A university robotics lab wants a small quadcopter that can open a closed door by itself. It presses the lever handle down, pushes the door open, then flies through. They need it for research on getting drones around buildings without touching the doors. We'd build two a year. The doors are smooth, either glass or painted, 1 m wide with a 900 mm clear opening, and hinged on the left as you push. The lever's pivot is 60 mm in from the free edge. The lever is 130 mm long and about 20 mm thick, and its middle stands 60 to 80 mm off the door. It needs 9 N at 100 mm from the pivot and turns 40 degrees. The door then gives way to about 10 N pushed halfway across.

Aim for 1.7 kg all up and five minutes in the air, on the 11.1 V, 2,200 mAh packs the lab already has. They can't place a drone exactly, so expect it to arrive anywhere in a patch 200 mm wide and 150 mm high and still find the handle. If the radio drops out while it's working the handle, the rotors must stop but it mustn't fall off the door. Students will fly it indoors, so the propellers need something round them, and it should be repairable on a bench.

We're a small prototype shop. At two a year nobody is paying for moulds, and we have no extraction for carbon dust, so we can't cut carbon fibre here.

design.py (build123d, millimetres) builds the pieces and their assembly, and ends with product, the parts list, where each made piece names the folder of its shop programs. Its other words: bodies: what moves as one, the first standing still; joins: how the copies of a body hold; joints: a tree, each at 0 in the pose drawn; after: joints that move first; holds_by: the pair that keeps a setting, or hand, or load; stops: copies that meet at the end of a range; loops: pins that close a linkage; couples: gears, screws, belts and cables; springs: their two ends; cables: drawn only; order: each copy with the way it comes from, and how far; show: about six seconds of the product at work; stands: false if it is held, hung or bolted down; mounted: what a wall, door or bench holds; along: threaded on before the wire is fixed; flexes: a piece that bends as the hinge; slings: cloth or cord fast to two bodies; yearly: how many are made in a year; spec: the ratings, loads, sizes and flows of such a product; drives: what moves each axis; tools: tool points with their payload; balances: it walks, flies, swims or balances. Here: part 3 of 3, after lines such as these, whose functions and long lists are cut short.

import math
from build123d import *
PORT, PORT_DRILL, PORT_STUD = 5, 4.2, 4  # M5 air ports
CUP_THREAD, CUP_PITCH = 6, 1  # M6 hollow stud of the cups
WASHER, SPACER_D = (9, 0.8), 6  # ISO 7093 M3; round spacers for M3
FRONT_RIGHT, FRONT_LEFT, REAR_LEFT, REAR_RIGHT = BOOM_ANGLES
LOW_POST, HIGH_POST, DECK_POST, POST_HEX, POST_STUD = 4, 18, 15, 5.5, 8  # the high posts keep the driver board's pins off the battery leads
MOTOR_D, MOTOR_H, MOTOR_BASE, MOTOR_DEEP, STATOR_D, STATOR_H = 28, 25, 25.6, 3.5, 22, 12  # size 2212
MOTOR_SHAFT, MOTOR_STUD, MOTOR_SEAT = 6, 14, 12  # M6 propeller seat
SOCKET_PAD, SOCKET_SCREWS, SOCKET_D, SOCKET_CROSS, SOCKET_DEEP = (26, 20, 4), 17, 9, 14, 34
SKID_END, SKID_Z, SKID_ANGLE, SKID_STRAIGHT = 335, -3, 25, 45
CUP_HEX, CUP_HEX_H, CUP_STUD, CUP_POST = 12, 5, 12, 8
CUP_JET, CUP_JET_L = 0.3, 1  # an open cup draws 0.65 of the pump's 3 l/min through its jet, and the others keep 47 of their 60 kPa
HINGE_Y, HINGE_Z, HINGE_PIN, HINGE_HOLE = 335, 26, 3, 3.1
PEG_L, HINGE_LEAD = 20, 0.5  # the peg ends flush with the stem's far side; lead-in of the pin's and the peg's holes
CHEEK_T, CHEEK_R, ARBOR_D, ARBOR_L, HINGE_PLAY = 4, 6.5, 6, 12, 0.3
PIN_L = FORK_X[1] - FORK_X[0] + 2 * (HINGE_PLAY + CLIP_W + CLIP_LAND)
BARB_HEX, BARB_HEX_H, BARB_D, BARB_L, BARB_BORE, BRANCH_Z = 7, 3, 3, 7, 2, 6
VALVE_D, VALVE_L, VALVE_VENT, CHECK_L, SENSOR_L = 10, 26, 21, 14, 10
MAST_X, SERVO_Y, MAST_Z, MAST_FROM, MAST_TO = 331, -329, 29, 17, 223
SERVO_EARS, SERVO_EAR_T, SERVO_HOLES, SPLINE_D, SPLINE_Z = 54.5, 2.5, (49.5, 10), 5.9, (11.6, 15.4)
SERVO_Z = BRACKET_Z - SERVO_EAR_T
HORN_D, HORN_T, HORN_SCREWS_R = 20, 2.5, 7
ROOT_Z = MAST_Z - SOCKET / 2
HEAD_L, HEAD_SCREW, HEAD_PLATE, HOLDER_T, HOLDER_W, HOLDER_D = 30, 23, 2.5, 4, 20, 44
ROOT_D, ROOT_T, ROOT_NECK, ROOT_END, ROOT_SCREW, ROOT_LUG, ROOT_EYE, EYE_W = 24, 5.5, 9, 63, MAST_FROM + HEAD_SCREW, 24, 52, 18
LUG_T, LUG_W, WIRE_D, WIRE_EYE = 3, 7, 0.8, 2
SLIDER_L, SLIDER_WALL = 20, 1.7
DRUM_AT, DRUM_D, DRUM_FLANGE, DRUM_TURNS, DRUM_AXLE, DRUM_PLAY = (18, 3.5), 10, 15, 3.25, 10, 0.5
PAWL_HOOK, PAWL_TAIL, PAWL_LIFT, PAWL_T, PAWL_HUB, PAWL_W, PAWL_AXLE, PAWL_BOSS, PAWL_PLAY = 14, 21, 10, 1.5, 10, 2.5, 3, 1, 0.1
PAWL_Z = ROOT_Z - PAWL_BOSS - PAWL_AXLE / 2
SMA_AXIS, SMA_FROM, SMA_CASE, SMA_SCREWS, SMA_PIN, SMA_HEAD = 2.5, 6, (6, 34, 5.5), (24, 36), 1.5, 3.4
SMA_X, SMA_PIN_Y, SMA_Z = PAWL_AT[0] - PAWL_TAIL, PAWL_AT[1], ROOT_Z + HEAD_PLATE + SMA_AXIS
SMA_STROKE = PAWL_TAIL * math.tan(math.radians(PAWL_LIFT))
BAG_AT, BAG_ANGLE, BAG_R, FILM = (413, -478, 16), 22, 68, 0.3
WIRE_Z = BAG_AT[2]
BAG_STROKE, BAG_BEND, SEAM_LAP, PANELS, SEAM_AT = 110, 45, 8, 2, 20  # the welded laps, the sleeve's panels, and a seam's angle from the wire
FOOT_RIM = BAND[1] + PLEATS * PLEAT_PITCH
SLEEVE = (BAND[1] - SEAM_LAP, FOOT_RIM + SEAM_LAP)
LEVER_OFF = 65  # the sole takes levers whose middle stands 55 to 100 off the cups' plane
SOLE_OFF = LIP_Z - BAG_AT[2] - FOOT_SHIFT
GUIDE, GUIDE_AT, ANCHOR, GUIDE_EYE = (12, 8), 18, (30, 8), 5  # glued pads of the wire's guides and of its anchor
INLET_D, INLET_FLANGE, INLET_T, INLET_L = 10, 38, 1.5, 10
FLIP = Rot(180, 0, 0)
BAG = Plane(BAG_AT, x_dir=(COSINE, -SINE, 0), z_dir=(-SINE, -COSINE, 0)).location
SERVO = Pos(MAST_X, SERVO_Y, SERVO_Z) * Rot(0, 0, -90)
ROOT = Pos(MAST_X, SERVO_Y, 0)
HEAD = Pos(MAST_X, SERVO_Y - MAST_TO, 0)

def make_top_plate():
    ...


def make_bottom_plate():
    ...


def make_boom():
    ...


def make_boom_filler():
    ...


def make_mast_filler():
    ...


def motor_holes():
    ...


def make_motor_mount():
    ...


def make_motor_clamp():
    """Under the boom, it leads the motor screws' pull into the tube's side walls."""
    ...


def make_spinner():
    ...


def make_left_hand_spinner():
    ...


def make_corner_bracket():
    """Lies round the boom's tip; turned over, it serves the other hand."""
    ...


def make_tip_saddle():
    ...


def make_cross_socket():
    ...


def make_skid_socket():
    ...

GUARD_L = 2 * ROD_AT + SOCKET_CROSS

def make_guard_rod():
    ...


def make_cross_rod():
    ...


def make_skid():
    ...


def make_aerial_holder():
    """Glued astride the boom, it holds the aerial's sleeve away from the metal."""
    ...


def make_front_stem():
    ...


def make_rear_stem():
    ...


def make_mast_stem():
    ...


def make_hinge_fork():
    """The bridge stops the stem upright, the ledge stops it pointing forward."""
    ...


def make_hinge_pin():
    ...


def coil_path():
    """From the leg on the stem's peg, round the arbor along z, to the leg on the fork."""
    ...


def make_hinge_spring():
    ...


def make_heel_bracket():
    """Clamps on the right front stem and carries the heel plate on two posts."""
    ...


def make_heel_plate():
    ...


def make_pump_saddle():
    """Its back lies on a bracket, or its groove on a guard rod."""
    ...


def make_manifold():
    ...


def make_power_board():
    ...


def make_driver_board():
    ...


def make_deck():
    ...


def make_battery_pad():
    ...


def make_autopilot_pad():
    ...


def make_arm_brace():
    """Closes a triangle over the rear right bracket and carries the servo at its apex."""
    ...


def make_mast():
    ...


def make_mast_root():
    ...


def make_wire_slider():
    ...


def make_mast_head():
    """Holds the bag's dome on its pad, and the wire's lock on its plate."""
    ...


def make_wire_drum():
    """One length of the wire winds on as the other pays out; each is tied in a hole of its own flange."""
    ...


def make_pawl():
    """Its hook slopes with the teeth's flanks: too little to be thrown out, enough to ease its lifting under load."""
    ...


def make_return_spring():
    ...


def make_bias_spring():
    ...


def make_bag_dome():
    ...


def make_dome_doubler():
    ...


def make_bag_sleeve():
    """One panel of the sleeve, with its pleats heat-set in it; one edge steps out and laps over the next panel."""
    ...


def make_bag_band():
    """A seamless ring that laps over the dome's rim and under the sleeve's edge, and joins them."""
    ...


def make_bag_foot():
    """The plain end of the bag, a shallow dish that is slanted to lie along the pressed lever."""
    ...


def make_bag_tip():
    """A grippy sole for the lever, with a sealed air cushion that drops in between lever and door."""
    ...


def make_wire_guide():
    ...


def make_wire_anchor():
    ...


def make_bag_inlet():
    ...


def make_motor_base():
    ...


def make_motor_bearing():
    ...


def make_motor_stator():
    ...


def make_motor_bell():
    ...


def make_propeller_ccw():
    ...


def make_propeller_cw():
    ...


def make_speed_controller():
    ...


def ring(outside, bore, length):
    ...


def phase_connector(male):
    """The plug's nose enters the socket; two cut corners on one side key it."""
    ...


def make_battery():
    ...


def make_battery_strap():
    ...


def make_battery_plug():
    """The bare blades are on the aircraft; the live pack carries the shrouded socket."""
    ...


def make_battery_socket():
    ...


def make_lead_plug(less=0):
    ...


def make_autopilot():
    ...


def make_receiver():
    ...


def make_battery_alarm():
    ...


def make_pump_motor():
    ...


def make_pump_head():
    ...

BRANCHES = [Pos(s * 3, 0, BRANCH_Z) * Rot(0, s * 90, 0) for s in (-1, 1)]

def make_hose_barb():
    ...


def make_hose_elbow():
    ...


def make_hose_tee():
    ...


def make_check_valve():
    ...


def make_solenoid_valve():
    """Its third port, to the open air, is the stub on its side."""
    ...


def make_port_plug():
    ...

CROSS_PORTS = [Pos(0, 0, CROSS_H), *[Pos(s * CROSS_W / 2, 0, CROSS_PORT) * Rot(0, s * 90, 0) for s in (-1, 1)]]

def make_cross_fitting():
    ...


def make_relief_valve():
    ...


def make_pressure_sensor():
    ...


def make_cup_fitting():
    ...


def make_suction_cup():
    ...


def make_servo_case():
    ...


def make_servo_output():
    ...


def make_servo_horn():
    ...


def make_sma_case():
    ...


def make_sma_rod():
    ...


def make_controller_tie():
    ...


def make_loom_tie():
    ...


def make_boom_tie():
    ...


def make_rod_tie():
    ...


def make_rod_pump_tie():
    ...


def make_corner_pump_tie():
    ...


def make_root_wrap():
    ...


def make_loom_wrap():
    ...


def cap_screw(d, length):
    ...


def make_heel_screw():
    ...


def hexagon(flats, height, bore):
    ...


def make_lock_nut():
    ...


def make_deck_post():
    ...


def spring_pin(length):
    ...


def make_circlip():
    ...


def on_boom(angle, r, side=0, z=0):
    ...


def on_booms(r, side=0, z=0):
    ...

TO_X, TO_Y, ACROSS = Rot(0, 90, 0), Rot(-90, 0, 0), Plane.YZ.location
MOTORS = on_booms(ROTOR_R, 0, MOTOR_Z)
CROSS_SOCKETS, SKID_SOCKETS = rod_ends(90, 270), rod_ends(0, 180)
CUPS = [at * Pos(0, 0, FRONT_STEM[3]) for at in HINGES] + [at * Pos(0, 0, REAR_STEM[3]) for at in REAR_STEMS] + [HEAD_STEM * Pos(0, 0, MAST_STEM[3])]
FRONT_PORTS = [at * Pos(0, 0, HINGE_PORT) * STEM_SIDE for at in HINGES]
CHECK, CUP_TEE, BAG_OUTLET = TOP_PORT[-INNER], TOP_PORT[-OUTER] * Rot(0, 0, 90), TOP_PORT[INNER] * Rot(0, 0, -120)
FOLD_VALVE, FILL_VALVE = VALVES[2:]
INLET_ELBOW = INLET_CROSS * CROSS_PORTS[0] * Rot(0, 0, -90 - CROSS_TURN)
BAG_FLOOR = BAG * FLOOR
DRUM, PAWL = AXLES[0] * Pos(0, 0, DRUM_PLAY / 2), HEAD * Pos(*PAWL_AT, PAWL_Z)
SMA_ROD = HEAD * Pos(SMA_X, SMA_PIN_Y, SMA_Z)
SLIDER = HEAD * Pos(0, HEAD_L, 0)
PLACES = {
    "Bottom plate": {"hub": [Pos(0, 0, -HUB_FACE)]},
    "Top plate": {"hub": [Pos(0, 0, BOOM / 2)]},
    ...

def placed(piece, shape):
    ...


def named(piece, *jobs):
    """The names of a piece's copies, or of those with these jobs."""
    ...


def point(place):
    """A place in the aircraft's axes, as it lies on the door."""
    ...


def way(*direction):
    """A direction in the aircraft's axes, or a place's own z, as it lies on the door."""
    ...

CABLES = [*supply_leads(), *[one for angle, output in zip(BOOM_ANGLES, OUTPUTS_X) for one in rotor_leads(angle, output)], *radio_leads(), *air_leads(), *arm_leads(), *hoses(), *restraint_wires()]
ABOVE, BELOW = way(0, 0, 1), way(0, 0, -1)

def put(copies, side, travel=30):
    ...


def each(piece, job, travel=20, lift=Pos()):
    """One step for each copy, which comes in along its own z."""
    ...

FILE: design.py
def tied(copies, how="tied"):
    return [{"put": [name], "in_place": how} for name in copies]


def rod_group(name, rod, sockets, dip):
    """An inner rod with a socket pushed on each end; sockets: (copy, place)."""
    steps = [put([socket], way(at * Rot(dip - 90, 0, 0)), SOCKET_DEEP + 5) for socket, at in sockets]
    return [{"group": name, "steps": [{"put": [rod]}, *steps]}, put(["@" + name], BELOW, 100)]


CROSS_PAIRS, SKID_PAIRS = list(zip(named("Cross socket"), CROSS_SOCKETS)), list(zip(named("Skid socket"), SKID_SOCKETS))
ROD_SOCKETS = {"Cross rod-1": CROSS_PAIRS[::3], "Cross rod-2": CROSS_PAIRS[1:3], "Skid-1": SKID_PAIRS[::3], "Skid-2": SKID_PAIRS[1:3]}
GUARD_SOCKETS = dict(zip(named("Guard rod"), (SKID_PAIRS[:2], CROSS_PAIRS[:2], SKID_PAIRS[2:], CROSS_PAIRS[2:])))
ROTORS = ("front right rotor", "front left rotor", "rear left rotor", "rear right rotor")
BELLS, PROPELLERS, SPINNERS = ([f"{piece}-{k}" for k in (1, 2) for piece in hands]  # each nut tightens as its rotor turns
                               for hands in (("Motor bell", "Left-hand motor bell"), ("Propeller CCW", "Propeller CW"), ("Spinner", "Left-hand spinner")))
ROOT_SIDE, TIP_SIDE = way(BAG), way(BAG * FLIP)

ORDER = [
    {"put": ["Bottom plate-1"]}, *[step for k, at in enumerate(on_booms(0), 1) for step in (
        {"group": f"boom {k}", "steps": [{"put": [f"Boom-{k}"]}, put([f"Boom filler-{k}"], way(at * Rot(0, -90, 0)), 60)]}, put([f"@boom {k}"], ABOVE))],
    put(["Top plate-1"], ABOVE), put(named("Screw M3x18", "hub") + named("Screw M3x25"), BELOW), put(named("Lock nut M3", "hub"), ABOVE), put(named("Low post"), ABOVE),
    *tied(named("Root wrap"), "wound"), put(named("Speed controller"), BELOW), *tied(named("Controller tie")),
    # The power board comes with the battery plug's and the driver board's leads on it; the controllers' leads rise through it, and are soldered from above while it lies open.
    put(["Power board-1"], ABOVE), put(["Battery plug-1"], BELOW),
    put(named("High post"), ABOVE), put(["Driver board-1"], ABOVE), put(named("Deck post"), ABOVE),
    put(["Deck-1"], ABOVE), put(named("Screw M3x8", "deck"), ABOVE), put(["Autopilot pad-1"], ABOVE), put(["Autopilot-1"], ABOVE),
    put(["Receiver-1", "Battery alarm-1"], BELOW, 20), put(named("Lead plug", "radio"), way(-1, 0, 0), 8),
    put(named("Lead plug", "outputs"), way(0, -1, 0)), put(named("Lead plug", "inputs"), way(0, 1, 0)),
    put(named("Motor mount"), ABOVE),
    *[put([f"Motor base-{k}", f"Motor stator-{k}", BELLS[k - 1], f"Motor bearing-{2 * k - 1}", f"Motor bearing-{2 * k}"], ABOVE) for k in (1, 2, 3, 4)],
    put(named("Motor clamp"), BELOW), put(named("Screw M3x6", "motor") + named("Screw M3x18", "motor"), BELOW),
    put(named("Motor socket"), BELOW), *each("Motor plug", "boom", 8, TO_X),
    put(named("Tip saddle"), BELOW), put(named("Saddle pin"), BELOW), put(named("Corner bracket"), ABOVE), put(["Arm brace-1"], ABOVE),
    put(named("Screw M3x20", "saddle"), BELOW), put(named("Lock nut M3", "saddle"), ABOVE),
    *[step for rod, sockets in ROD_SOCKETS.items() for step in rod_group(rod.lower().replace("-", " "), rod, sockets, SKID_ANGLE * rod.startswith("Skid"))],
    put(named("Hinge fork"), ABOVE), put(named("Lock nut M3", "fork"), ABOVE),
    put(named("Screw M3x12", "socket"), BELOW), put(named("Lock nut M3", "socket"), ABOVE),
    put(named("Guard rod")[::2], way(-1, 0, 0), GUARD_L + 10), put(named("Guard rod")[1::2], way(0, 1, 0), GUARD_L + 10),
    put(named("Rear stem"), ABOVE), put(named("Screw M4x12"), BELOW), *each("Hose tee", "rear"),
    *[{"put": [spring], "path": [[-ARBOR_L - 1, 0, 0], [50 * v for v in ABOVE]]} for spring in named("Hinge spring")],
    *[step for k in (1, 2) for step in (
        {"group": f"front stem {k}", "steps": [{"put": [f"Front stem-{k}"]}, put([f"Hose barb-{k}"], way(-1, 0, 0))]},
        put([f"@front stem {k}"], ABOVE, 40))],
    put(named("Hinge pin"), way(1, 0, 0), PIN_L + 5), put(named("Circlip"), ABOVE, 10),
    # So far the springs lie slack. One gripper now winds the free leg past the peg's hole, and the other presses the peg in behind it.
    put(named("Spring peg"), way(-1, 0, 0), PEG_L + 2),
    put(["Heel bracket-1"], ABOVE), *each("Screw M3x12", "heel"), *each("Lock nut M3", "heel"),
    *[put([f"Cup fitting-{k}", f"Suction cup-{k}"], ABOVE) for k in (1, 2, 3, 4)],
    put(["Heel plate-1"], ABOVE), put(named("Heel screw"), ABOVE),
    {"group": "manifold", "steps": [{"put": ["Manifold-1"]}, *[step for piece in ("Hose tee", "Hose elbow", "Vacuum check valve", "Solenoid valve", "Fill valve", "Port plug", "Pressure sensor") for step in each(piece, "air")]]},
    put(["@manifold"], ABOVE), put(named("Screw M3x8", "manifold"), BELOW),
    put(["Pump saddle-1"], way(-1, 0, 0)), put(["Pump motor-1", "Pump head-1"], way(-1, 0, 0)), *tied(["Rod pump tie-1"]),
    put(["Pump saddle-2"], BELOW), put(["Pump motor-2", "Pump head-2"], BELOW), *tied(["Corner pump tie-1"]),
    put(["Servo case-1", "Servo output-1"], BELOW, 40), put(named("Screw M3x10"), BELOW), put(named("Lock nut M3", "servo"), ABOVE),
    put(["Servo horn-1"], ABOVE), put(named("Screw M3x6", "horn"), ABOVE),
    put(["Mast root-1"], ABOVE), put(named("Screw M3x8", "root"), ABOVE),
    {"group": "mast tube", "steps": [{"put": ["Mast-1"]}, put(["Mast filler-1"], way(0, 1, 0), 40), put(["Mast filler-2"], way(0, -1, 0), 40)]},
    put(["@mast tube"], way(0, -1, 0), ROOT_END), *each("Screw M3x20", "root"), *each("Lock nut M3", "root"), put(["Wire slider-1"], way(0, -1, 0), HEAD_L + SLIDER_L + 5),
    {"group": "latch actuator", "steps": [{"put": ["SMA rod-1"]}, put(["Bias spring-1"], way(0, 1, 0)), put(["SMA case-1"], way(0, 1, 0))]},
    {"group": "mast head", "steps": [{"put": ["Mast head-1"]}, put(["@latch actuator"], ABOVE), put(named("Screw M2x6"), BELOW), put(["Drum axle-1", "Pawl axle-1"], BELOW),
                                     put(["Wire drum-1"], BELOW), put(["Pawl-1"], BELOW), put(named("Large washer"), BELOW), put(named("Screw M3x18", "mast") + named("Screw M3x12", "mast"), BELOW),
                                     put(named("Lock nut M3", "mast"), ABOVE)]},
    put(["@mast head"], way(0, -1, 0), HEAD_L + 5), put(["Mast stem-1"], ABOVE), put(["Screw M4x25-1"], BELOW), *each("Mast valve", "mast"),
    put(["Mast cup fitting-1", "Mast cup-1"], ABOVE), put(["Return spring-1"], BELOW),
    {"group": "bag", "steps": [{"put": ["Bag dome-1"]}, put(["Dome doubler-1"], TIP_SIDE, 110), put(["Bag inlet-1"], TIP_SIDE, 110), put(["Bag band-1"], ROOT_SIDE, 120),
                               *each("Bag sleeve", "bag", 80, TO_X)[:1],
                               {"group": "foot", "steps": [{"put": ["Bag foot-1"]}, put(["Bag tip-1"], way(BAG_FLOOR))]}, put(["@foot"], way(PLACES["Bag sleeve"]["bag"][1] * TO_X), 80),
                               *each("Bag sleeve", "bag", 80, TO_X)[1:], put([*named("Wire guide"), "Wire anchor-1"], way(BAG * TO_X))]},
    put(["@bag"], TIP_SIDE, 15), put(["Inlet nut-1"], ROOT_SIDE),
    *[step for piece in ("Cross fitting", "Hose elbow", "Relief valve", "Bag sensor") for step in each(piece, "mast", 6)],
    put(["Aerial holder-1"], way(on_boom(FRONT_RIGHT, 0) * Rot(90, 0, 0))), *tied(named("Loom tie") + named("Boom tie") + named("Rod tie")), *tied(["Loom wrap-1"], "wound"),
    put(["Battery pad-1"], BELOW), {"group": "pack", "steps": [{"put": ["Battery-1"]}, put(["Loop pad-1"], ABOVE)]}, put(["@pack"], BELOW),
    *tied(["Battery strap-1"], "threaded"), put(["Battery socket-1"], way(-1, 0, 0), 8),
    put(PROPELLERS, ABOVE), put(SPINNERS, ABOVE),
]

if __name__ == "__main__":
    assembly = Compound(children=[
        *placed("Bottom plate", make_bottom_plate()),  # Bottom plate
        *placed("Top plate", make_top_plate()),  # Top plate
        *placed("Boom", make_boom()),  # Boom
        *placed("Boom filler", make_boom_filler()),  # Boom filler
        *placed("Motor mount", make_motor_mount()),  # Motor mount
        *placed("Motor clamp", make_motor_clamp()),  # Motor clamp
        *placed("Motor base", make_motor_base()),  # Motor base
        *placed("Motor stator", make_motor_stator()),  # Motor stator
        *placed("Motor bearing", make_motor_bearing()),  # Motor bearing
        *placed("Motor bell", make_motor_bell()),  # Motor bell
        *placed("Left-hand motor bell", make_motor_bell()),  # Left-hand motor bell
        *placed("Propeller CCW", make_propeller_ccw()),  # Propeller CCW
        *placed("Propeller CW", make_propeller_cw()),  # Propeller CW
        *placed("Spinner", make_spinner()),  # Spinner
        *placed("Left-hand spinner", make_left_hand_spinner()),  # Left-hand spinner
        *placed("Speed controller", make_speed_controller()),  # Speed controller
        *placed("Motor socket", phase_connector(False)),  # Motor socket
        *placed("Motor plug", phase_connector(True)),  # Motor plug
        *placed("Controller tie", make_controller_tie()),  # Controller tie
        *placed("Loom tie", make_loom_tie()),  # Loom tie
        *placed("Boom tie", make_boom_tie()),  # Boom tie
        *placed("Root wrap", make_root_wrap()),  # Root wrap
        *placed("Loom wrap", make_loom_wrap()),  # Loom wrap
        *placed("Aerial holder", make_aerial_holder()),  # Aerial holder
        *placed("Corner bracket", make_corner_bracket()),  # Corner bracket
        *placed("Tip saddle", make_tip_saddle()),  # Tip saddle
        *placed("Saddle pin", spring_pin(10)),  # Saddle pin
        *placed("Cross socket", make_cross_socket()),  # Cross socket
        *placed("Skid socket", make_skid_socket()),  # Skid socket
        *placed("Guard rod", make_guard_rod()),  # Guard rod
        *placed("Cross rod", make_cross_rod()),  # Cross rod
        *placed("Skid", make_skid()),  # Skid
        *placed("Rod tie", make_rod_tie()),  # Rod tie
        *placed("Hinge fork", make_hinge_fork()),  # Hinge fork
        *placed("Hinge pin", make_hinge_pin()),  # Hinge pin
        *placed("Circlip", make_circlip()),  # Circlip
        *placed("Hinge spring", make_hinge_spring()),  # Hinge spring
        *placed("Spring peg", spring_pin(PEG_L)),  # Spring peg
        *placed("Front stem", make_front_stem()),  # Front stem
        *placed("Rear stem", make_rear_stem()),  # Rear stem
        *placed("Mast stem", make_mast_stem()),  # Mast stem
        *placed("Cup fitting", make_cup_fitting()),  # Cup fitting
        *placed("Suction cup", make_suction_cup()),  # Suction cup
        *placed("Mast cup fitting", make_cup_fitting()),  # Mast cup fitting
        *placed("Mast cup", make_suction_cup()),  # Mast cup
        *placed("Heel bracket", make_heel_bracket()),  # Heel bracket
        *placed("Heel plate", make_heel_plate()),  # Heel plate
        *placed("Heel screw", make_heel_screw()),  # Heel screw
        *placed("Pump saddle", make_pump_saddle()),  # Pump saddle
        *placed("Pump motor", make_pump_motor()),  # Pump motor
        *placed("Pump head", make_pump_head()),  # Pump head
        *placed("Rod pump tie", make_rod_pump_tie()),  # Rod pump tie
        *placed("Corner pump tie", make_corner_pump_tie()),  # Corner pump tie
        *placed("Manifold", make_manifold()),  # Manifold
        *placed("Vacuum check valve", make_check_valve()),  # Vacuum check valve
        *placed("Solenoid valve", make_solenoid_valve()),  # Solenoid valve
        *placed("Fill valve", make_solenoid_valve()),  # Fill valve
        *placed("Mast valve", make_solenoid_valve()),  # Mast valve
        *placed("Port plug", make_port_plug()),  # Port plug
        *placed("Cross fitting", make_cross_fitting()),  # Cross fitting
        *placed("Bag sensor", make_pressure_sensor()),  # Bag sensor

        *placed("Relief valve", make_relief_valve()),  # Relief valve
        *placed("Pressure sensor", make_pressure_sensor()),  # Pressure sensor
        *placed("Hose barb", make_hose_barb()),  # Hose barb
        *placed("Hose tee", make_hose_tee()),  # Hose tee
        *placed("Hose elbow", make_hose_elbow()),  # Hose elbow
        *placed("Battery pad", make_battery_pad()),  # Battery pad
        *placed("Loop pad", make_battery_pad()),  # Loop pad
        *placed("Battery", make_battery()),  # Battery
        *placed("Battery strap", make_battery_strap()),  # Battery strap
        *placed("Battery socket", make_battery_socket()),  # Battery socket
        *placed("Battery plug", make_battery_plug()),  # Battery plug
        *placed("Low post", hexagon(POST_HEX, LOW_POST, 3)),  # Low post
        *placed("High post", hexagon(POST_HEX, HIGH_POST, 3)),  # High post
        *placed("Deck post", make_deck_post()),  # Deck post
        *placed("Power board", make_power_board()),  # Power board
        *placed("Driver board", make_driver_board()),  # Driver board
        *placed("Deck", make_deck()),  # Deck
        *placed("Autopilot pad", make_autopilot_pad()),  # Autopilot pad
        *placed("Autopilot", make_autopilot()),  # Autopilot
        *placed("Lead plug", make_lead_plug()),  # Lead plug
        *placed("Receiver", make_receiver()),  # Receiver
        *placed("Battery alarm", make_battery_alarm()),  # Battery alarm
        *placed("Arm brace", make_arm_brace()),  # Arm brace
        *placed("Servo case", make_servo_case()),  # Servo case
        *placed("Servo output", make_servo_output()),  # Servo output
        *placed("Servo horn", make_servo_horn()),  # Servo horn
        *placed("Mast root", make_mast_root()),  # Mast root
        *placed("Mast", make_mast()),  # Mast
        *placed("Mast filler", make_mast_filler()),  # Mast filler
        *placed("Mast head", make_mast_head()),  # Mast head
        *placed("Wire slider", make_wire_slider()),  # Wire slider
        *placed("Return spring", make_return_spring()),  # Return spring
        *placed("Pawl", make_pawl()),  # Pawl
        *placed("Wire drum", make_wire_drum()),  # Wire drum
        *placed("Drum axle", ring(SPACER_D, 3.2, DRUM_AXLE)),  # Drum axle
        *placed("Pawl axle", ring(SPACER_D, 3.2, PAWL_AXLE)),  # Pawl axle
        *placed("Large washer", ring(WASHER[0], 3.2, WASHER[1])),  # Large washer
        *placed("SMA case", make_sma_case()),  # SMA case
        *placed("SMA rod", make_sma_rod()),  # SMA rod
        *placed("Bias spring", make_bias_spring()),  # Bias spring
        *placed("Bag inlet", make_bag_inlet()),  # Bag inlet
        *placed("Inlet nut", hexagon(14, 3, INLET_D)),  # Inlet nut
        *placed("Bag dome", make_bag_dome()),  # Bag dome
        *placed("Dome doubler", make_dome_doubler()),  # Dome doubler
        *placed("Bag sleeve", make_bag_sleeve()),  # Bag sleeve
        *placed("Bag band", make_bag_band()),  # Bag band
        *placed("Bag foot", make_bag_foot()),  # Bag foot
        *placed("Bag tip", make_bag_tip()),  # Bag tip
        *placed("Wire guide", make_wire_guide()),  # Wire guide
        *placed("Wire anchor", make_wire_anchor()),  # Wire anchor
        *placed("Screw M2x6", cap_screw(2, 6)),  # Screw M2x6
        *placed("Screw M3x6", cap_screw(3, 6)),  # Screw M3x6
        *placed("Screw M3x8", cap_screw(3, 8)),  # Screw M3x8
        *placed("Screw M3x10", cap_screw(3, 10)),  # Screw M3x10
        *placed("Screw M3x12", cap_screw(3, 12)),  # Screw M3x12
        *placed("Screw M3x18", cap_screw(3, 18)),  # Screw M3x18
        *placed("Screw M3x20", cap_screw(3, 20)),  # Screw M3x20
        *placed("Screw M3x25", cap_screw(3, 25)),  # Screw M3x25
        *placed("Screw M4x12", cap_screw(4, 12)),  # Screw M4x12
        *placed("Screw M4x25", cap_screw(4, 25)),  # Screw M4x25
        *placed("Lock nut M3", make_lock_nut()),  # Lock nut M3
    ])


def made(name, material, finish, **more):
    return {name: {"folder": name.lower().replace(" ", "_").replace("-", "_"), "material": material, "finish": finish, **more}}


def unit(name, sold_as, material, finish, grams, **more):
    return {name: {"bought": sold_as, "material": material, "finish": finish, "grams": grams, **more}}


def thread(male, d, pitch, start, end):
    return {"male": male, "d": d, "pitch": pitch, "from": list(start), "to": list(end)}


MOTOR, SERVO_NAME = "brushless outrunner motor 2212, 920 KV, 11.1 V 15 A, shaft M6 threaded to suit its turning", "digital servo, standard size, steel gears, ball bearing, 7.4 V 4 A, 3.2 N m"
PUMP, SMA = "micro diaphragm air pump 370, 12 V 3 W, 3 l/min, -60 kPa", "shape-memory linear actuator 4 N, 4 mm stroke, 6 V 0.4 A"
CUP_NAME, MAST_CUP_NAME = (f"flat suction cup 50 mm with cleats, {rubber}, on a hollow aluminium stud M6 x 12 with sealing ring and 0.3 mm flow restrictor, 66 N" for rubber in ("nitrile", "silicone"))
STUD = {"threads": [thread(True, PORT, 0.8, (0, 0, 0), (0, 0, -PORT_STUD))]}
CUP_THREADS = {"threads": [thread(True, CUP_THREAD, CUP_PITCH, (0, 0, 0), (0, 0, -CUP_STUD))]}
PROP_THREAD = thread(True, MOTOR_SHAFT, 1, (0, 0, MOTOR_H), (0, 0, MOTOR_H + MOTOR_STUD))
BLUE = "#2c4a9e anodised aluminium"
NYLON, SHEET, WHITE, TAN = ("PA12", "#8b8d8e plastic"), ("aluminium 6061-T6", "#8f9294 anodised aluminium"), ("acetal (POM)", "white plastic"), ("bamboo", "#b08c6e varnish")
LAMINATE = ("phenolic laminate", "black plastic")
UNLATCHED = {"wire latch": PAWL_LIFT}
FOLDED = {**UNLATCHED, "bag extension": -BAG_STROKE}
BAG_PUSH = (21, 28)  # newtons at the working and at the relief pressure
SPIN, SPIN_RATE = 1440, 8500 * 6


def spun(steps):
    return {name: (-1) ** k * steps * SPIN for k, name in enumerate(ROTORS)}


BODIES = {
    "front cups": [*named("Suction cup", "front"), *named("Cup fitting", "front"), *named("Front stem"), *named("Spring peg"), *named("Hose barb", "front"),
                   "Heel bracket-1", "Heel plate-1", *named("Heel screw"), *named("Screw M3x12", "heel"), *named("Lock nut M3", "heel")],
    "frame": [],
    **{name: [BELLS[k], PROPELLERS[k], SPINNERS[k]] for k, name in enumerate(ROTORS)},
    "mast": [*[name for piece in PLACES for name in named(piece, "mast")], *named("Screw M3x6", "horn"), *named("Screw M3x8", "root"), *named("Screw M3x20", "root"), *named("Lock nut M3", "root")],
    "bag": [name for piece in PLACES for name in named(piece, "bag")],
    "bag tip": [name for piece in PLACES for name in named(piece, "tip")],
    "slider": ["Wire slider-1"], "drum": ["Wire drum-1"], "pawl": ["Pawl-1"], "SMA rod": ["SMA rod-1"],
}
MOVING = {name for copies in BODIES.values() for name in copies}
BODIES["frame"] = [name for piece in PLACES for name in named(piece) if name not in MOVING]

product = {
    "name": "Door-opening quadcopter with a soft-bag arm",
    "yearly": 2,
    "pieces": {
        **made("Bottom plate", *LAMINATE), **made("Top plate", *LAMINATE),
        **made("Boom", "aluminium 6063-T6", "black anodised"),
        **made("Mast", "aluminium 6063-T6", "aluminium"), **made("Boom filler", *NYLON), **made("Mast filler", *NYLON),
        **made("Motor mount", "aluminium 6061-T6", "black anodised"), **made("Motor clamp", "aluminium 6061-T6", "black anodised"),
        **made("Spinner", "aluminium 6061-T6", BLUE), **made("Left-hand spinner", "aluminium 6061-T6", BLUE),
        **made("Corner bracket", *SHEET), **made("Arm brace", *SHEET), **made("Tip saddle", "aluminium 6061-T6", "aluminium"),
        **made("Cross socket", *NYLON), **made("Skid socket", *NYLON), **made("Aerial holder", "PA12", "black plastic"),
        **made("Guard rod", *TAN), **made("Cross rod", *TAN), **made("Skid", *TAN),
        **made("Hinge fork", *NYLON), **made("Hinge pin", "stainless steel 303", "stainless steel"),
        **made("Hinge spring", "stainless spring steel 301", "stainless steel", flexible=True),
        **made("Front stem", *WHITE), **made("Rear stem", *WHITE), **made("Mast stem", *WHITE),
        **made("Heel bracket", *NYLON), **made("Heel plate", "PC", "#b4bab8 plastic"),
        **made("Pump saddle", *NYLON), **made("Manifold", "aluminium 6061-T6", "aluminium"),
        **made("Power board", "FR4", "green"), **made("Driver board", "FR4", "green"), **made("Deck", "PC", "clear"),
        **made("Battery pad", "fabric", "black fabric"), **made("Loop pad", "fabric", "black felt", folder="battery_pad"), **made("Autopilot pad", "foam", "black foam"),
        **made("Mast root", *NYLON), **made("Mast head", "PA12", "#b5b5b2 plastic"), **made("Wire slider", "PA12", "#b5b5b2 plastic"),
        **made("Wire drum", "PA12", "#b5b5b2 plastic"), **made("Pawl", "stainless steel 304", "stainless steel"),
        **made("Return spring", "spring steel", "steel"), **made("Bias spring", "spring steel", "steel"),
        **made("Bag inlet", "aluminium 6061-T6", "aluminium"), **made("Bag dome", "PETG", "#d9d8cc plastic"),  # a stiff dome carries the bag on the mast
        **made("Dome doubler", "PETG", "#d9d8cc plastic"),
        **made("Bag sleeve", "fabric", "#e3d2d4 plastic", flexible=True),
        **made("Bag foot", "PVC", "#e3d2d4 plastic", flexible=True), **made("Bag band", "PVC", "#85573c plastic", flexible=True),
        **made("Bag tip", "PVC", "#c8601e plastic", flexible=True), **made("Wire guide", "PA12", "#e3d2d4 plastic"), **made("Wire anchor", "PA12", "#e3d2d4 plastic"),
        **unit("Motor base", MOTOR, "aluminium 7075", BLUE, 6, threads=[thread(False, 3, 0.5, (*xy, 0), (*xy, MOTOR_DEEP)) for xy in motor_holes()]),
        **unit("Motor stator", MOTOR, "copper on silicon steel", "copper", 22.3), **unit("Motor bearing", MOTOR, "bearing steel", "steel", 0.7),
        **unit("Motor bell", MOTOR, "aluminium and steel", BLUE, 23.3, threads=[PROP_THREAD]),
        **unit("Left-hand motor bell", MOTOR, "aluminium and steel", BLUE, 23.3, threads=[{**PROP_THREAD, "left": True}]),
        **unit("Propeller CCW", "propeller 10 x 4.5, anticlockwise, bore 6", "PA6-GF30", "#9a9a9c plastic", 10),
        **unit("Propeller CW", "propeller 10 x 4.5, clockwise, bore 6", "PA6-GF30", "#9a9a9c plastic", 10),
        **unit("Speed controller", "brushless speed controller 30 A, 11.1 V, with low-voltage cut-off and 5 V 2 A supply", "FR4", "#d3cc7c plastic", 22),
        **unit("Motor socket", "motor connector MR30, 3 poles, 30 A, socket", "PA6", "black plastic", 1.1), **unit("Motor plug", "motor connector MR30, 3 poles, 30 A, plug", "PA6", "black plastic", 1.2),
        **unit("Battery", "lithium polymer battery 3S 11.1 V 2200 mAh 40C, with 4 mm2 leads and balance lead", "lithium polymer", "#55555c plastic", 185),
        **unit("Battery strap", "hook-and-loop strap 12 x 200", "nylon webbing", "#6a6a6e fabric", 2, flexible=True),
        **unit("Battery socket", "T connector 60 A, socket, on the pack's leads", "PA6", "#a82428 plastic", 2.5), **unit("Battery plug", "T connector 60 A, plug", "PA6", "#a82428 plastic", 2.5),
        **unit("Autopilot", "autopilot in case, 5 V 1 W, with gyroscopes, accelerometers and compass", "ABS", "black plastic", 30),
        **unit("Lead plug", "servo lead plug, 3 ways, 2.54 pitch", "PA6", "black plastic", 0.3),
        **unit("Receiver", "radio receiver 2.4 GHz, 8 channels, 5 V", "ABS", "#4a3430 plastic", 9),
        **unit("Battery alarm", "low-voltage alarm for 3 cells, 11.1 V", "FR4", "#b03a34 plastic", 8),
        **unit("Pump motor", PUMP, "steel", "zinc steel", 42), **unit("Pump head", PUMP, "ABS", "#96989a plastic", 18),
        **unit("Solenoid valve", "miniature solenoid valve 3/2, 12 V 1 W; barb to the vent at rest, to the M5 stud when on", "steel", "nickel", 8, **STUD),
        **unit("Fill valve", "miniature solenoid valve 3/2, 12 V 1 W; barb to the M5 stud at rest, to the vent when on", "steel", "nickel", 8, **STUD),
        **unit("Mast valve", "miniature solenoid valve 3/2, 12 V 1 W; M5 stud to the vent at rest, to the barb when on", "steel", "nickel", 8, **STUD),
        **unit("Vacuum check valve", "check valve, free flow from M5 to barb", "PP", "white plastic", 1.5, **STUD),
        **unit("Relief valve", "two-way relief valve, opens at 2.5 kPa outward and 1 kPa inward, 3 l/min, M5", "aluminium", "aluminium", 2, **STUD),
        **unit("Pressure sensor", "pressure sensor -100 to 100 kPa, M5, 5 V", "PBT", "black plastic", 4, **STUD),
        **unit("Bag sensor", "pressure sensor -5 to 5 kPa, 1.5 %, M5, 5 V", "PBT", "#b5b5b2 plastic", 4, **STUD),
        **unit("Port plug", "blanking plug M5 with sealing ring", "PA6", "white plastic", 0.3, **STUD),
        **unit("Cross fitting", "adjustable cross fitting M5, one stud and three ports", "PA6", "white plastic", 1.6,
               threads=[*STUD["threads"], *[thread(False, PORT, 0.8, port.position, (port * Pos(0, 0, -PORT_STUD - 0.5)).position) for port in CROSS_PORTS]]),
        **unit("Hose barb", "hose barb M5 for 4 x 2.5 hose, straight", "PA6", "white plastic", 0.3, **STUD),
        **unit("Hose tee", "hose barb M5 for 4 x 2.5 hose, swivel tee", "PA6", "white plastic", 0.5, **STUD),
        **unit("Hose elbow", "hose barb M5 for 4 x 2.5 hose, swivel elbow", "PA6", "white plastic", 0.4, **STUD),
        **unit("Cup fitting", CUP_NAME, "aluminium", "aluminium", 2.8, **CUP_THREADS), **unit("Suction cup", CUP_NAME, "nitrile rubber", "black rubber", 7.9, flexible=True),
        **unit("Mast cup fitting", MAST_CUP_NAME, "aluminium", "aluminium", 2.8, **CUP_THREADS), **unit("Mast cup", MAST_CUP_NAME, "silicone", "clear", 7.5, flexible=True),
        **unit("Servo case", SERVO_NAME, "PA6-GF30", "black plastic", 63.8),
        **unit("Servo output", SERVO_NAME, "brass", "brass", 1.2, threads=[thread(False, 3, 0.5, (0, 0, SPLINE_Z[1]), (0, 0, SPLINE_Z[1] - 6))]),
        **unit("Servo horn", "servo disc horn 25 teeth, 20 mm, 4 x M3", "aluminium", "aluminium", 2,
               threads=[thread(False, 3, 0.5, at.position + (0, 0, ROOT_Z - SERVO_Z), at.position + (0, 0, ROOT_Z - SERVO_Z - HORN_T)) for at in PolarLocations(HORN_SCREWS_R, 4, 45).local_locations]),
        **unit("SMA case", SMA, "PBT", "#6a6a6c plastic", 1.5, threads=[thread(False, 2, 0.4, (0, y - SMA_FROM, 0), (0, y - SMA_FROM, -4.5)) for y in SMA_SCREWS]),
        **unit("SMA rod", SMA, "stainless steel", "stainless steel", 0.6),
        **{k: v for name in ("Controller tie", "Loom tie", "Boom tie", "Rod tie", "Rod pump tie", "Corner pump tie")
           for k, v in unit(name, "cable tie 2.5 x 160, nylon, 80 N", "pa66", "natural white nylon", 0.25, flexible=True).items()},
        **unit("Root wrap", "insulating tape 19 wide, wound on", "PVC", "#c6cc6a plastic", 0.3, flexible=True),
        **unit("Loom wrap", "insulating tape 19 wide, wound on", "PVC", "#a9a858 plastic", 0.5, flexible=True),
        **unit("Low post", "hexagon standoff M3 x 4, female-female, aluminium", "aluminium", "black anodised", 0.3, threads=[thread(False, 3, 0.5, (0, 0, 0), (0, 0, LOW_POST))]),
        **unit("High post", "hexagon standoff M3 x 18, female-female, nylon", "PA6", "black plastic", 0.4, threads=[thread(False, 3, 0.5, (0, 0, 0), (0, 0, HIGH_POST))]),
        **unit("Deck post", "hexagon standoff M3 x 15 + 8, male-female, nylon", "PA6", "black plastic", 0.45,
               threads=[thread(True, 3, 0.5, (0, 0, 0), (0, 0, -POST_STUD)), thread(False, 3, 0.5, (0, 0, DECK_POST), (0, 0, DECK_POST - 7))]),
        **unit("Saddle pin", "slotted spring pin ISO 8752 2 x 10", "spring steel", "oiled spring steel", 0.15, flexible=True),
        **unit("Spring peg", "slotted spring pin ISO 8752 2 x 20", "spring steel", "oiled spring steel", 0.3, flexible=True),
        **unit("Heel screw", "countersunk tapping screw ISO 7050 2.2 x 9.5", "steel", "zinc steel", 0.3, threads=[thread(True, 2.2, -0.8, (0, 0, -0.9), (0, 0, -9.5))]),
        **unit("Drum axle", "aluminium round spacer M3 x 10, plain, outside 6", "aluminium", "aluminium", 0.55),
        **unit("Pawl axle", "aluminium round spacer M3 x 3, plain, outside 6", "aluminium", "aluminium", 0.16),
        **unit("Large washer", "large or penny washer ISO7093 M3, 9 x 0.8, zinc steel", "steel", "zinc steel", 0.35),
        **unit("Inlet nut", "thin panel nut M10x1, hexagon 14, 3 thick, aluminium", "aluminium", "aluminium", 0.8, threads=[thread(False, INLET_D, 1, (0, 0, 0), (0, 0, 3))]),
        **{name: {"bought": "ISO4762 " + name.split()[1]} for name in PLACES if name.startswith("Screw")},
        "Lock nut M3": {"bought": "ISO10511 M3"}, "Circlip": {"bought": "DIN6799 2.3"},
    },
    "bodies": BODIES,
    "joins": [  # screws in tapped metal take thread locker; the others have lock nuts, or bind in plastic
        *[[rod, socket, "glue"] for rod, sockets in {**ROD_SOCKETS, **GUARD_SOCKETS}.items() for socket, _ in sockets],
        *[[f"Saddle pin-{k}", f"{piece}-{k}", "press"] for k in (1, 2, 3, 4) for piece in ("Tip saddle", "Boom")],
        *[[f"{piece}-{k}", f"Boom-{k}", "glue"] for k in (1, 2, 3, 4) for piece in ("Tip saddle", "Boom filler")], *[[filler, "Mast-1", "glue"] for filler in named("Mast filler")],  # epoxy
        *[[f"Spring peg-{k}", f"Front stem-{k}", "press"] for k in (1, 2)],
        *[[f"Controller tie-{k}", f"{piece}-{k}", "tie"] for k in (1, 2, 3, 4) for piece in ("Speed controller", "Boom")],
        *[pair for k in (1, 2, 3, 4) for pair in ([f"Motor socket-{k}", f"Boom-{k}", "glue"], [f"Motor plug-{k}", f"Motor socket-{k}", "press"])],  # every plug is held by its sprung contacts and pulls out by hand
        *[[tie, f"Boom-{k}", "tie"] for tie, k in zip(named("Loom tie") + named("Boom tie"), (2, 2, 4, 4, 1, 1, 3))],
        *[[tie, f"Guard rod-{k}", "tie"] for tie, k in zip(named("Rod tie"), (2, 2, 2, 1, 1, 3, 3))],
        ["Rod pump tie-1", "Guard rod-2", "tie"], ["Rod pump tie-1", "Pump motor-1", "tie"], ["Pump saddle-1", "Guard rod-2", "glue"],
        ["Corner pump tie-1", "Corner bracket-2", "tie"], ["Corner pump tie-1", "Pump motor-2", "tie"], ["Pump saddle-2", "Corner bracket-2", "glue"],
        *[[f"Root wrap-{k}", f"Boom-{k}", "glue"] for k in (1, 2, 3, 4)], ["Loom wrap-1", "Boom-4", "glue"],  # the tape is self-adhesive
        ["Aerial holder-1", "Boom-1", "glue"], ["Heel bracket-1", "Front stem-2", "clamp"],
        ["Battery pad-1", "Bottom plate-1", "glue"], ["Loop pad-1", "Battery-1", "glue"], ["Battery strap-1", "Battery-1", "tie"],  # the strap closes by hook and loop, and opens by hand
        ["Battery plug-1", "Bottom plate-1", "glue"], ["Battery plug-1", "Battery socket-1", "press"],
        ["Autopilot pad-1", "Deck-1", "glue"], ["Autopilot-1", "Autopilot pad-1", "glue"], ["Receiver-1", "Deck-1", "glue"], ["Battery alarm-1", "Deck-1", "glue"],  # double-sided foam tape, which peels off
        *[[plug, "Autopilot-1", "press"] for plug in named("Lead plug", "outputs", "inputs")], [*named("Lead plug", "radio"), "Receiver-1", "press"],
        ["Bag dome-1", "Dome doubler-1", "glue"], ["Dome doubler-1", "Bag inlet-1", "glue"], ["Bag dome-1", "Bag band-1", "glue"],  # airtight all round
        [*named("Bag sleeve"), "weld"], *[[panel, end, "weld"] for panel in named("Bag sleeve") for end in ("Bag band-1", "Bag foot-1")], ["Bag foot-1", "Bag tip-1", "weld"],  # heat-welded laps
        ["Wire guide-1", "Bag band-1", "glue"], ["Wire guide-2", "Bag sleeve-1", "glue"], ["Wire anchor-1", "Bag foot-1", "glue"],
    ],
    "joints": [
        {"name": "perch", "type": "hinge", "on": "front cups", "moves": "frame", "at": point((0, HINGE_Y, HINGE_Z)), "axis": way(1, 0, 0), "range": [0, 90],
         "holds_by": "load", "after": FOLDED},
        *[{"name": name, "type": "hinge", "on": "frame", "moves": name, "at": point(at * Pos(0, 0, MOTOR_H / 2)), "axis": ABOVE} for name, at in zip(ROTORS, MOTORS)],
        {"name": "mast swing", "type": "hinge", "on": "frame", "moves": "mast", "at": point(SERVO * Pos(0, 0, SPLINE_Z[0])), "axis": ABOVE, "range": [-60, 30], "after": FOLDED},
        {"name": "bag bend", "type": "hinge", "on": "mast", "moves": "bag", "at": point(BAG * Pos(BAG_R + GUIDE_EYE, 0, -SLEEVE[0])), "axis": BELOW, "range": [0, BAG_BEND],
         "flexes": "Bag band-1", "after": FOLDED},
        {"name": "bag extension", "type": "slide", "on": "bag", "moves": "bag tip", "at": point(BAG * Pos(0, 0, -FOOT_RIM)), "axis": TIP_SIDE, "range": [-BAG_STROKE, 0], "after": UNLATCHED},
        {"name": "wire travel", "type": "slide", "on": "mast", "moves": "slider", "at": point(SLIDER * Pos(0, SLIDER_L / 2, MAST_Z)), "axis": way(0, -1, 0), "range": [-BAG_STROKE, 0], "after": UNLATCHED},
        {"name": "wire drum", "type": "hinge", "on": "mast", "moves": "drum", "at": point(DRUM * Pos(0, 0, DRUM_AXLE / 2)), "axis": ABOVE, "after": UNLATCHED, "holds_by": ["Pawl-1", "Wire drum-1"]},
        {"name": "wire latch", "type": "hinge", "on": "mast", "moves": "pawl", "at": point(PAWL), "axis": BELOW, "range": [0, PAWL_LIFT]},
        {"name": "SMA stroke", "type": "slide", "on": "mast", "moves": "SMA rod", "at": point(SMA_ROD * Pos(0, SMA_FROM - SMA_PIN_Y + 5, 0)), "axis": way(0, 1, 0), "range": [0, round(SMA_STROKE, 2)]},
    ],
    "stops": [
        *[{"joint": "perch", "at": angle, "between": ["Front stem-1", "Hinge fork-1"]} for angle in (0, 90)],
        {"joint": "bag extension", "at": -BAG_STROKE, "between": ["Wire anchor-1", "Wire guide-2"]},
        {"joint": "wire travel", "at": 0, "between": ["Wire slider-1", "Mast head-1"]}, {"joint": "wire travel", "at": -BAG_STROKE, "between": ["Wire slider-1", "Mast root-1"]},
    ],
    "loops": [{"between": ["pawl", "SMA rod"], "type": "slot", "at": point(SMA_ROD * Pos(0, 0, PAWL_Z - SMA_Z)), "axis": ABOVE, "along": way(1, 0, 0)}],
    "couples": [{"follows": "wire drum", "drive": "bag extension", "ratio": 360 * DRUM_TURNS / BAG_STROKE, "cable": True},
                {"follows": "wire travel", "drive": "wire drum", "ratio": BAG_STROKE / 360 / DRUM_TURNS, "cable": True}],
    "slings": [[panel, "mast", "bag tip"] for panel in named("Bag sleeve")],
    "springs": [
        *[{"copy": name, "from": ["front cups", point(at * Pos(coil_path()[0] @ 0))], "to": ["frame", point(at * Pos(coil_path()[2] @ 1))]}
          for name, at in zip(named("Hinge spring"), PLACES["Hinge spring"]["hinge"])],
        {"copy": "Return spring-1", "from": ["slider", point(SLIDER * Pos(0, LUG_T, WIRE_Z))], "to": ["mast", point(ROOT * Pos(0, -ROOT_LUG, WIRE_Z))]},
        {"copy": "Bias spring-1", "from": ["SMA rod", point(SMA_ROD * Pos(0, SMA_HEAD / 2, 0))], "to": ["mast", point(HEAD * Pos(SMA_X, SMA_FROM, SMA_Z))]},
    ],
    "drives": [
        *[{"joint": name, "by": [f"Motor base-{k + 1}", BELLS[k]], "rated": 0.1, "peak": 0.15, "speed": SPIN_RATE} for k, name in enumerate(ROTORS)],
        {"joint": "mast swing", "by": ["Servo case-1", "Servo output-1"], "rated": 1.1, "peak": 3.2, "speed": 460},
        # At the working 2 kPa, and at the relief valve's 2.5 kPa: the air turns the bag about the wire with pressure x section x radius, and pushes with pressure x section,
        # less twice the wire's 3.8 N of spring and friction: the wire pulls on one side, and the sleeve's far side pulls as much to balance it.
        # Sucked to -1 kPa, it is folded by 14 N all round in 32 s, while the spring winds the wire in.
        {"joint": "bag bend", "by": ["Bag band-1", "Bag sleeve-1"], "rated": 1.9, "peak": 2.4, "speed": 10},
        {"joint": "bag extension", "by": ["Bag sleeve-1", "Bag foot-1"], "rated": BAG_PUSH[0], "peak": BAG_PUSH[1], "speed": 3.4},
        # The driver board frees the pawl at 1 kPa, read at the bag, which takes 2.1 N at a friction of 0.6; the actuator gives 2.9 N, and 4 N at most.
        {"joint": "wire latch", "by": ["SMA case-1", "SMA rod-1"], "rated": 0.06, "peak": 0.084, "speed": 10},
    ],
    "tools": [{"on": "Bag tip-1", "at": point(BAG_FLOOR * Pos(0, SOLE_OFF - LEVER_OFF, FILM)), "payload_kg": 0.92}],  # the 9 N that the lever needs
    # Cups: their pump empties the gallery through a check valve; the front cups hang on it. The rear valve joins the rear cups to it, and the mast valve the mast cup to those; at rest each vents its cups.
    #   To leave the door, mast valve and rear valve drop, the frame swings level on the front cups, and the release valve then opens the gallery to the air.
    # Bag: its pump draws air through the fold valve and blows through the fill valve. With both on, it sucks the bag empty and blows into the open.
    # 11.1 V, 26 A in flight and 64 A for seconds: the battery (88 A), through the T connector (the main switch) and 4 mm2 leads to the power board and its two 30 A fuses side by side.
    #   From there 2.4 leads to four 30 A controllers, each with three phase leads and an MR30 plug to its 15 A motor, and 1.6 leads, fused at 5 A, to the driver board.
    #   The driver board switches two pumps (0.3 A) and the release, rear, mast, and fold with fill valves (0.1 A each), each by a transistor with a flyback diode and a red and black pair.
    #   A flight pack has no protection chip: the alarm hangs on its balance lead, and the controllers throttle back at 3.2 V a cell.
    # 7.4 V, 5 A: the driver board's converter, for the mast servo (4 A, brown lead) and, through a transistor and 3.3 ohms, the SMA actuator (0.4 A, red and black pair).
    # 5 V, 0.1 A: the driver board's regulator, for its controller and the two pressure sensors (brown leads).
    # 5 V, 2 A: the front right speed controller, through its white signal lead, for the autopilot, and on through a three-core lead for the receiver; a black lead, one-wire serial, links autopilot and driver board.
    # Stop: the radio's disarm switch, or a lost signal, stops the rotors and leaves the suction on; pulling the T connector cuts everything.
    "cables": CABLES,
    "order": ORDER,
    "show": [
        {"move": UNLATCHED, "seconds": 0.2},
        {"move": {"bag extension": -BAG_STROKE}, "seconds": 0.5},  # the pump sucks the bag empty, and the spring winds the wire in
        {"move": {"wire latch": 0, "mast swing": -45, **spun(1)}, "seconds": 0.5},
        {"move": {"perch": 90, **spun(2)}, "seconds": 0.8},  # rear cups vented, it swings level on the front cups
        {"move": {"perch": 0, **spun(4)}, "seconds": 1.1},  # the rear rotors pitch it up, and the rear cups grip
        {"move": {"mast swing": 0}, "seconds": 0.5},  # the mast is aimed at the lever, and its cup grips
        {"move": {"bag bend": 35}, "seconds": 0.7},  # the bag fills and curves against the locked wire
        {"move": {**UNLATCHED, "bag bend": 0}, "seconds": 0.6},
        {"move": {"bag extension": 0}, "seconds": 1},  # it presses the lever
        {"move": {"wire latch": 0, **spun(6)}, "seconds": 0.8, "steady": True},  # the rotors push the door
    ],
    "stands": False, "balances": True,
    "mounted": named("Suction cup", "front"),  # the rear cups and the mast cup grip too, once the frame lies on the door
    "spec": {
        "grams": 1700, "volts": 11.1, "watts": 290, "run_hours": 0.083,
        "work": [{"drive": "bag extension", "by": "fluid", "out": "bag extension", "travel": BAG_STROKE, "newtons": 9, "rated": BAG_PUSH[0]}],  # 40 degrees of the lever take 70 mm
        # The hoses between these passages are among the cables. The cups' side runs at 60 kPa below the air round it
        "flows": [{"of": "air", "bar": bar, "in": point(start), "out": point(end), "bore": bore} for start, end, bar, bore in (
            (FILL_VALVE * Pos(0, 0, VALVE_L + BARB_L - 1), BAG_OUTLET * BRANCHES[0] * Pos(0, 0, BARB_L - 1), 0.025, 1.5),  # pump to the bag's hose
            (INLET_ELBOW * BRANCHES[0] * Pos(0, 0, BARB_L - 1), BAG, 0.025, 1.5),  # hose into the bag
            (BAG_OUTLET * BRANCHES[0] * Pos(0, 0, BARB_L - 1), FOLD_VALVE * Pos(0, 0, VALVE_L + BARB_L - 1), 0.025, 1.5),  # the bag's hose back to the pump
            (CUPS[0] * Pos(0, 0, CUP_HEX_H + 5), FRONT_PORTS[0] * Pos(0, 0, BARB_HEX_H + BARB_L - 1), 0.1, CUP_JET),  # cup to its hose
            (CUP_TEE * BRANCHES[0] * Pos(0, 0, BARB_L - 1), CHECK * Pos(0, 0, CHECK_L + BARB_L - 1), 0.1, 1.5))],  # hose to the vacuum pump
    },
}
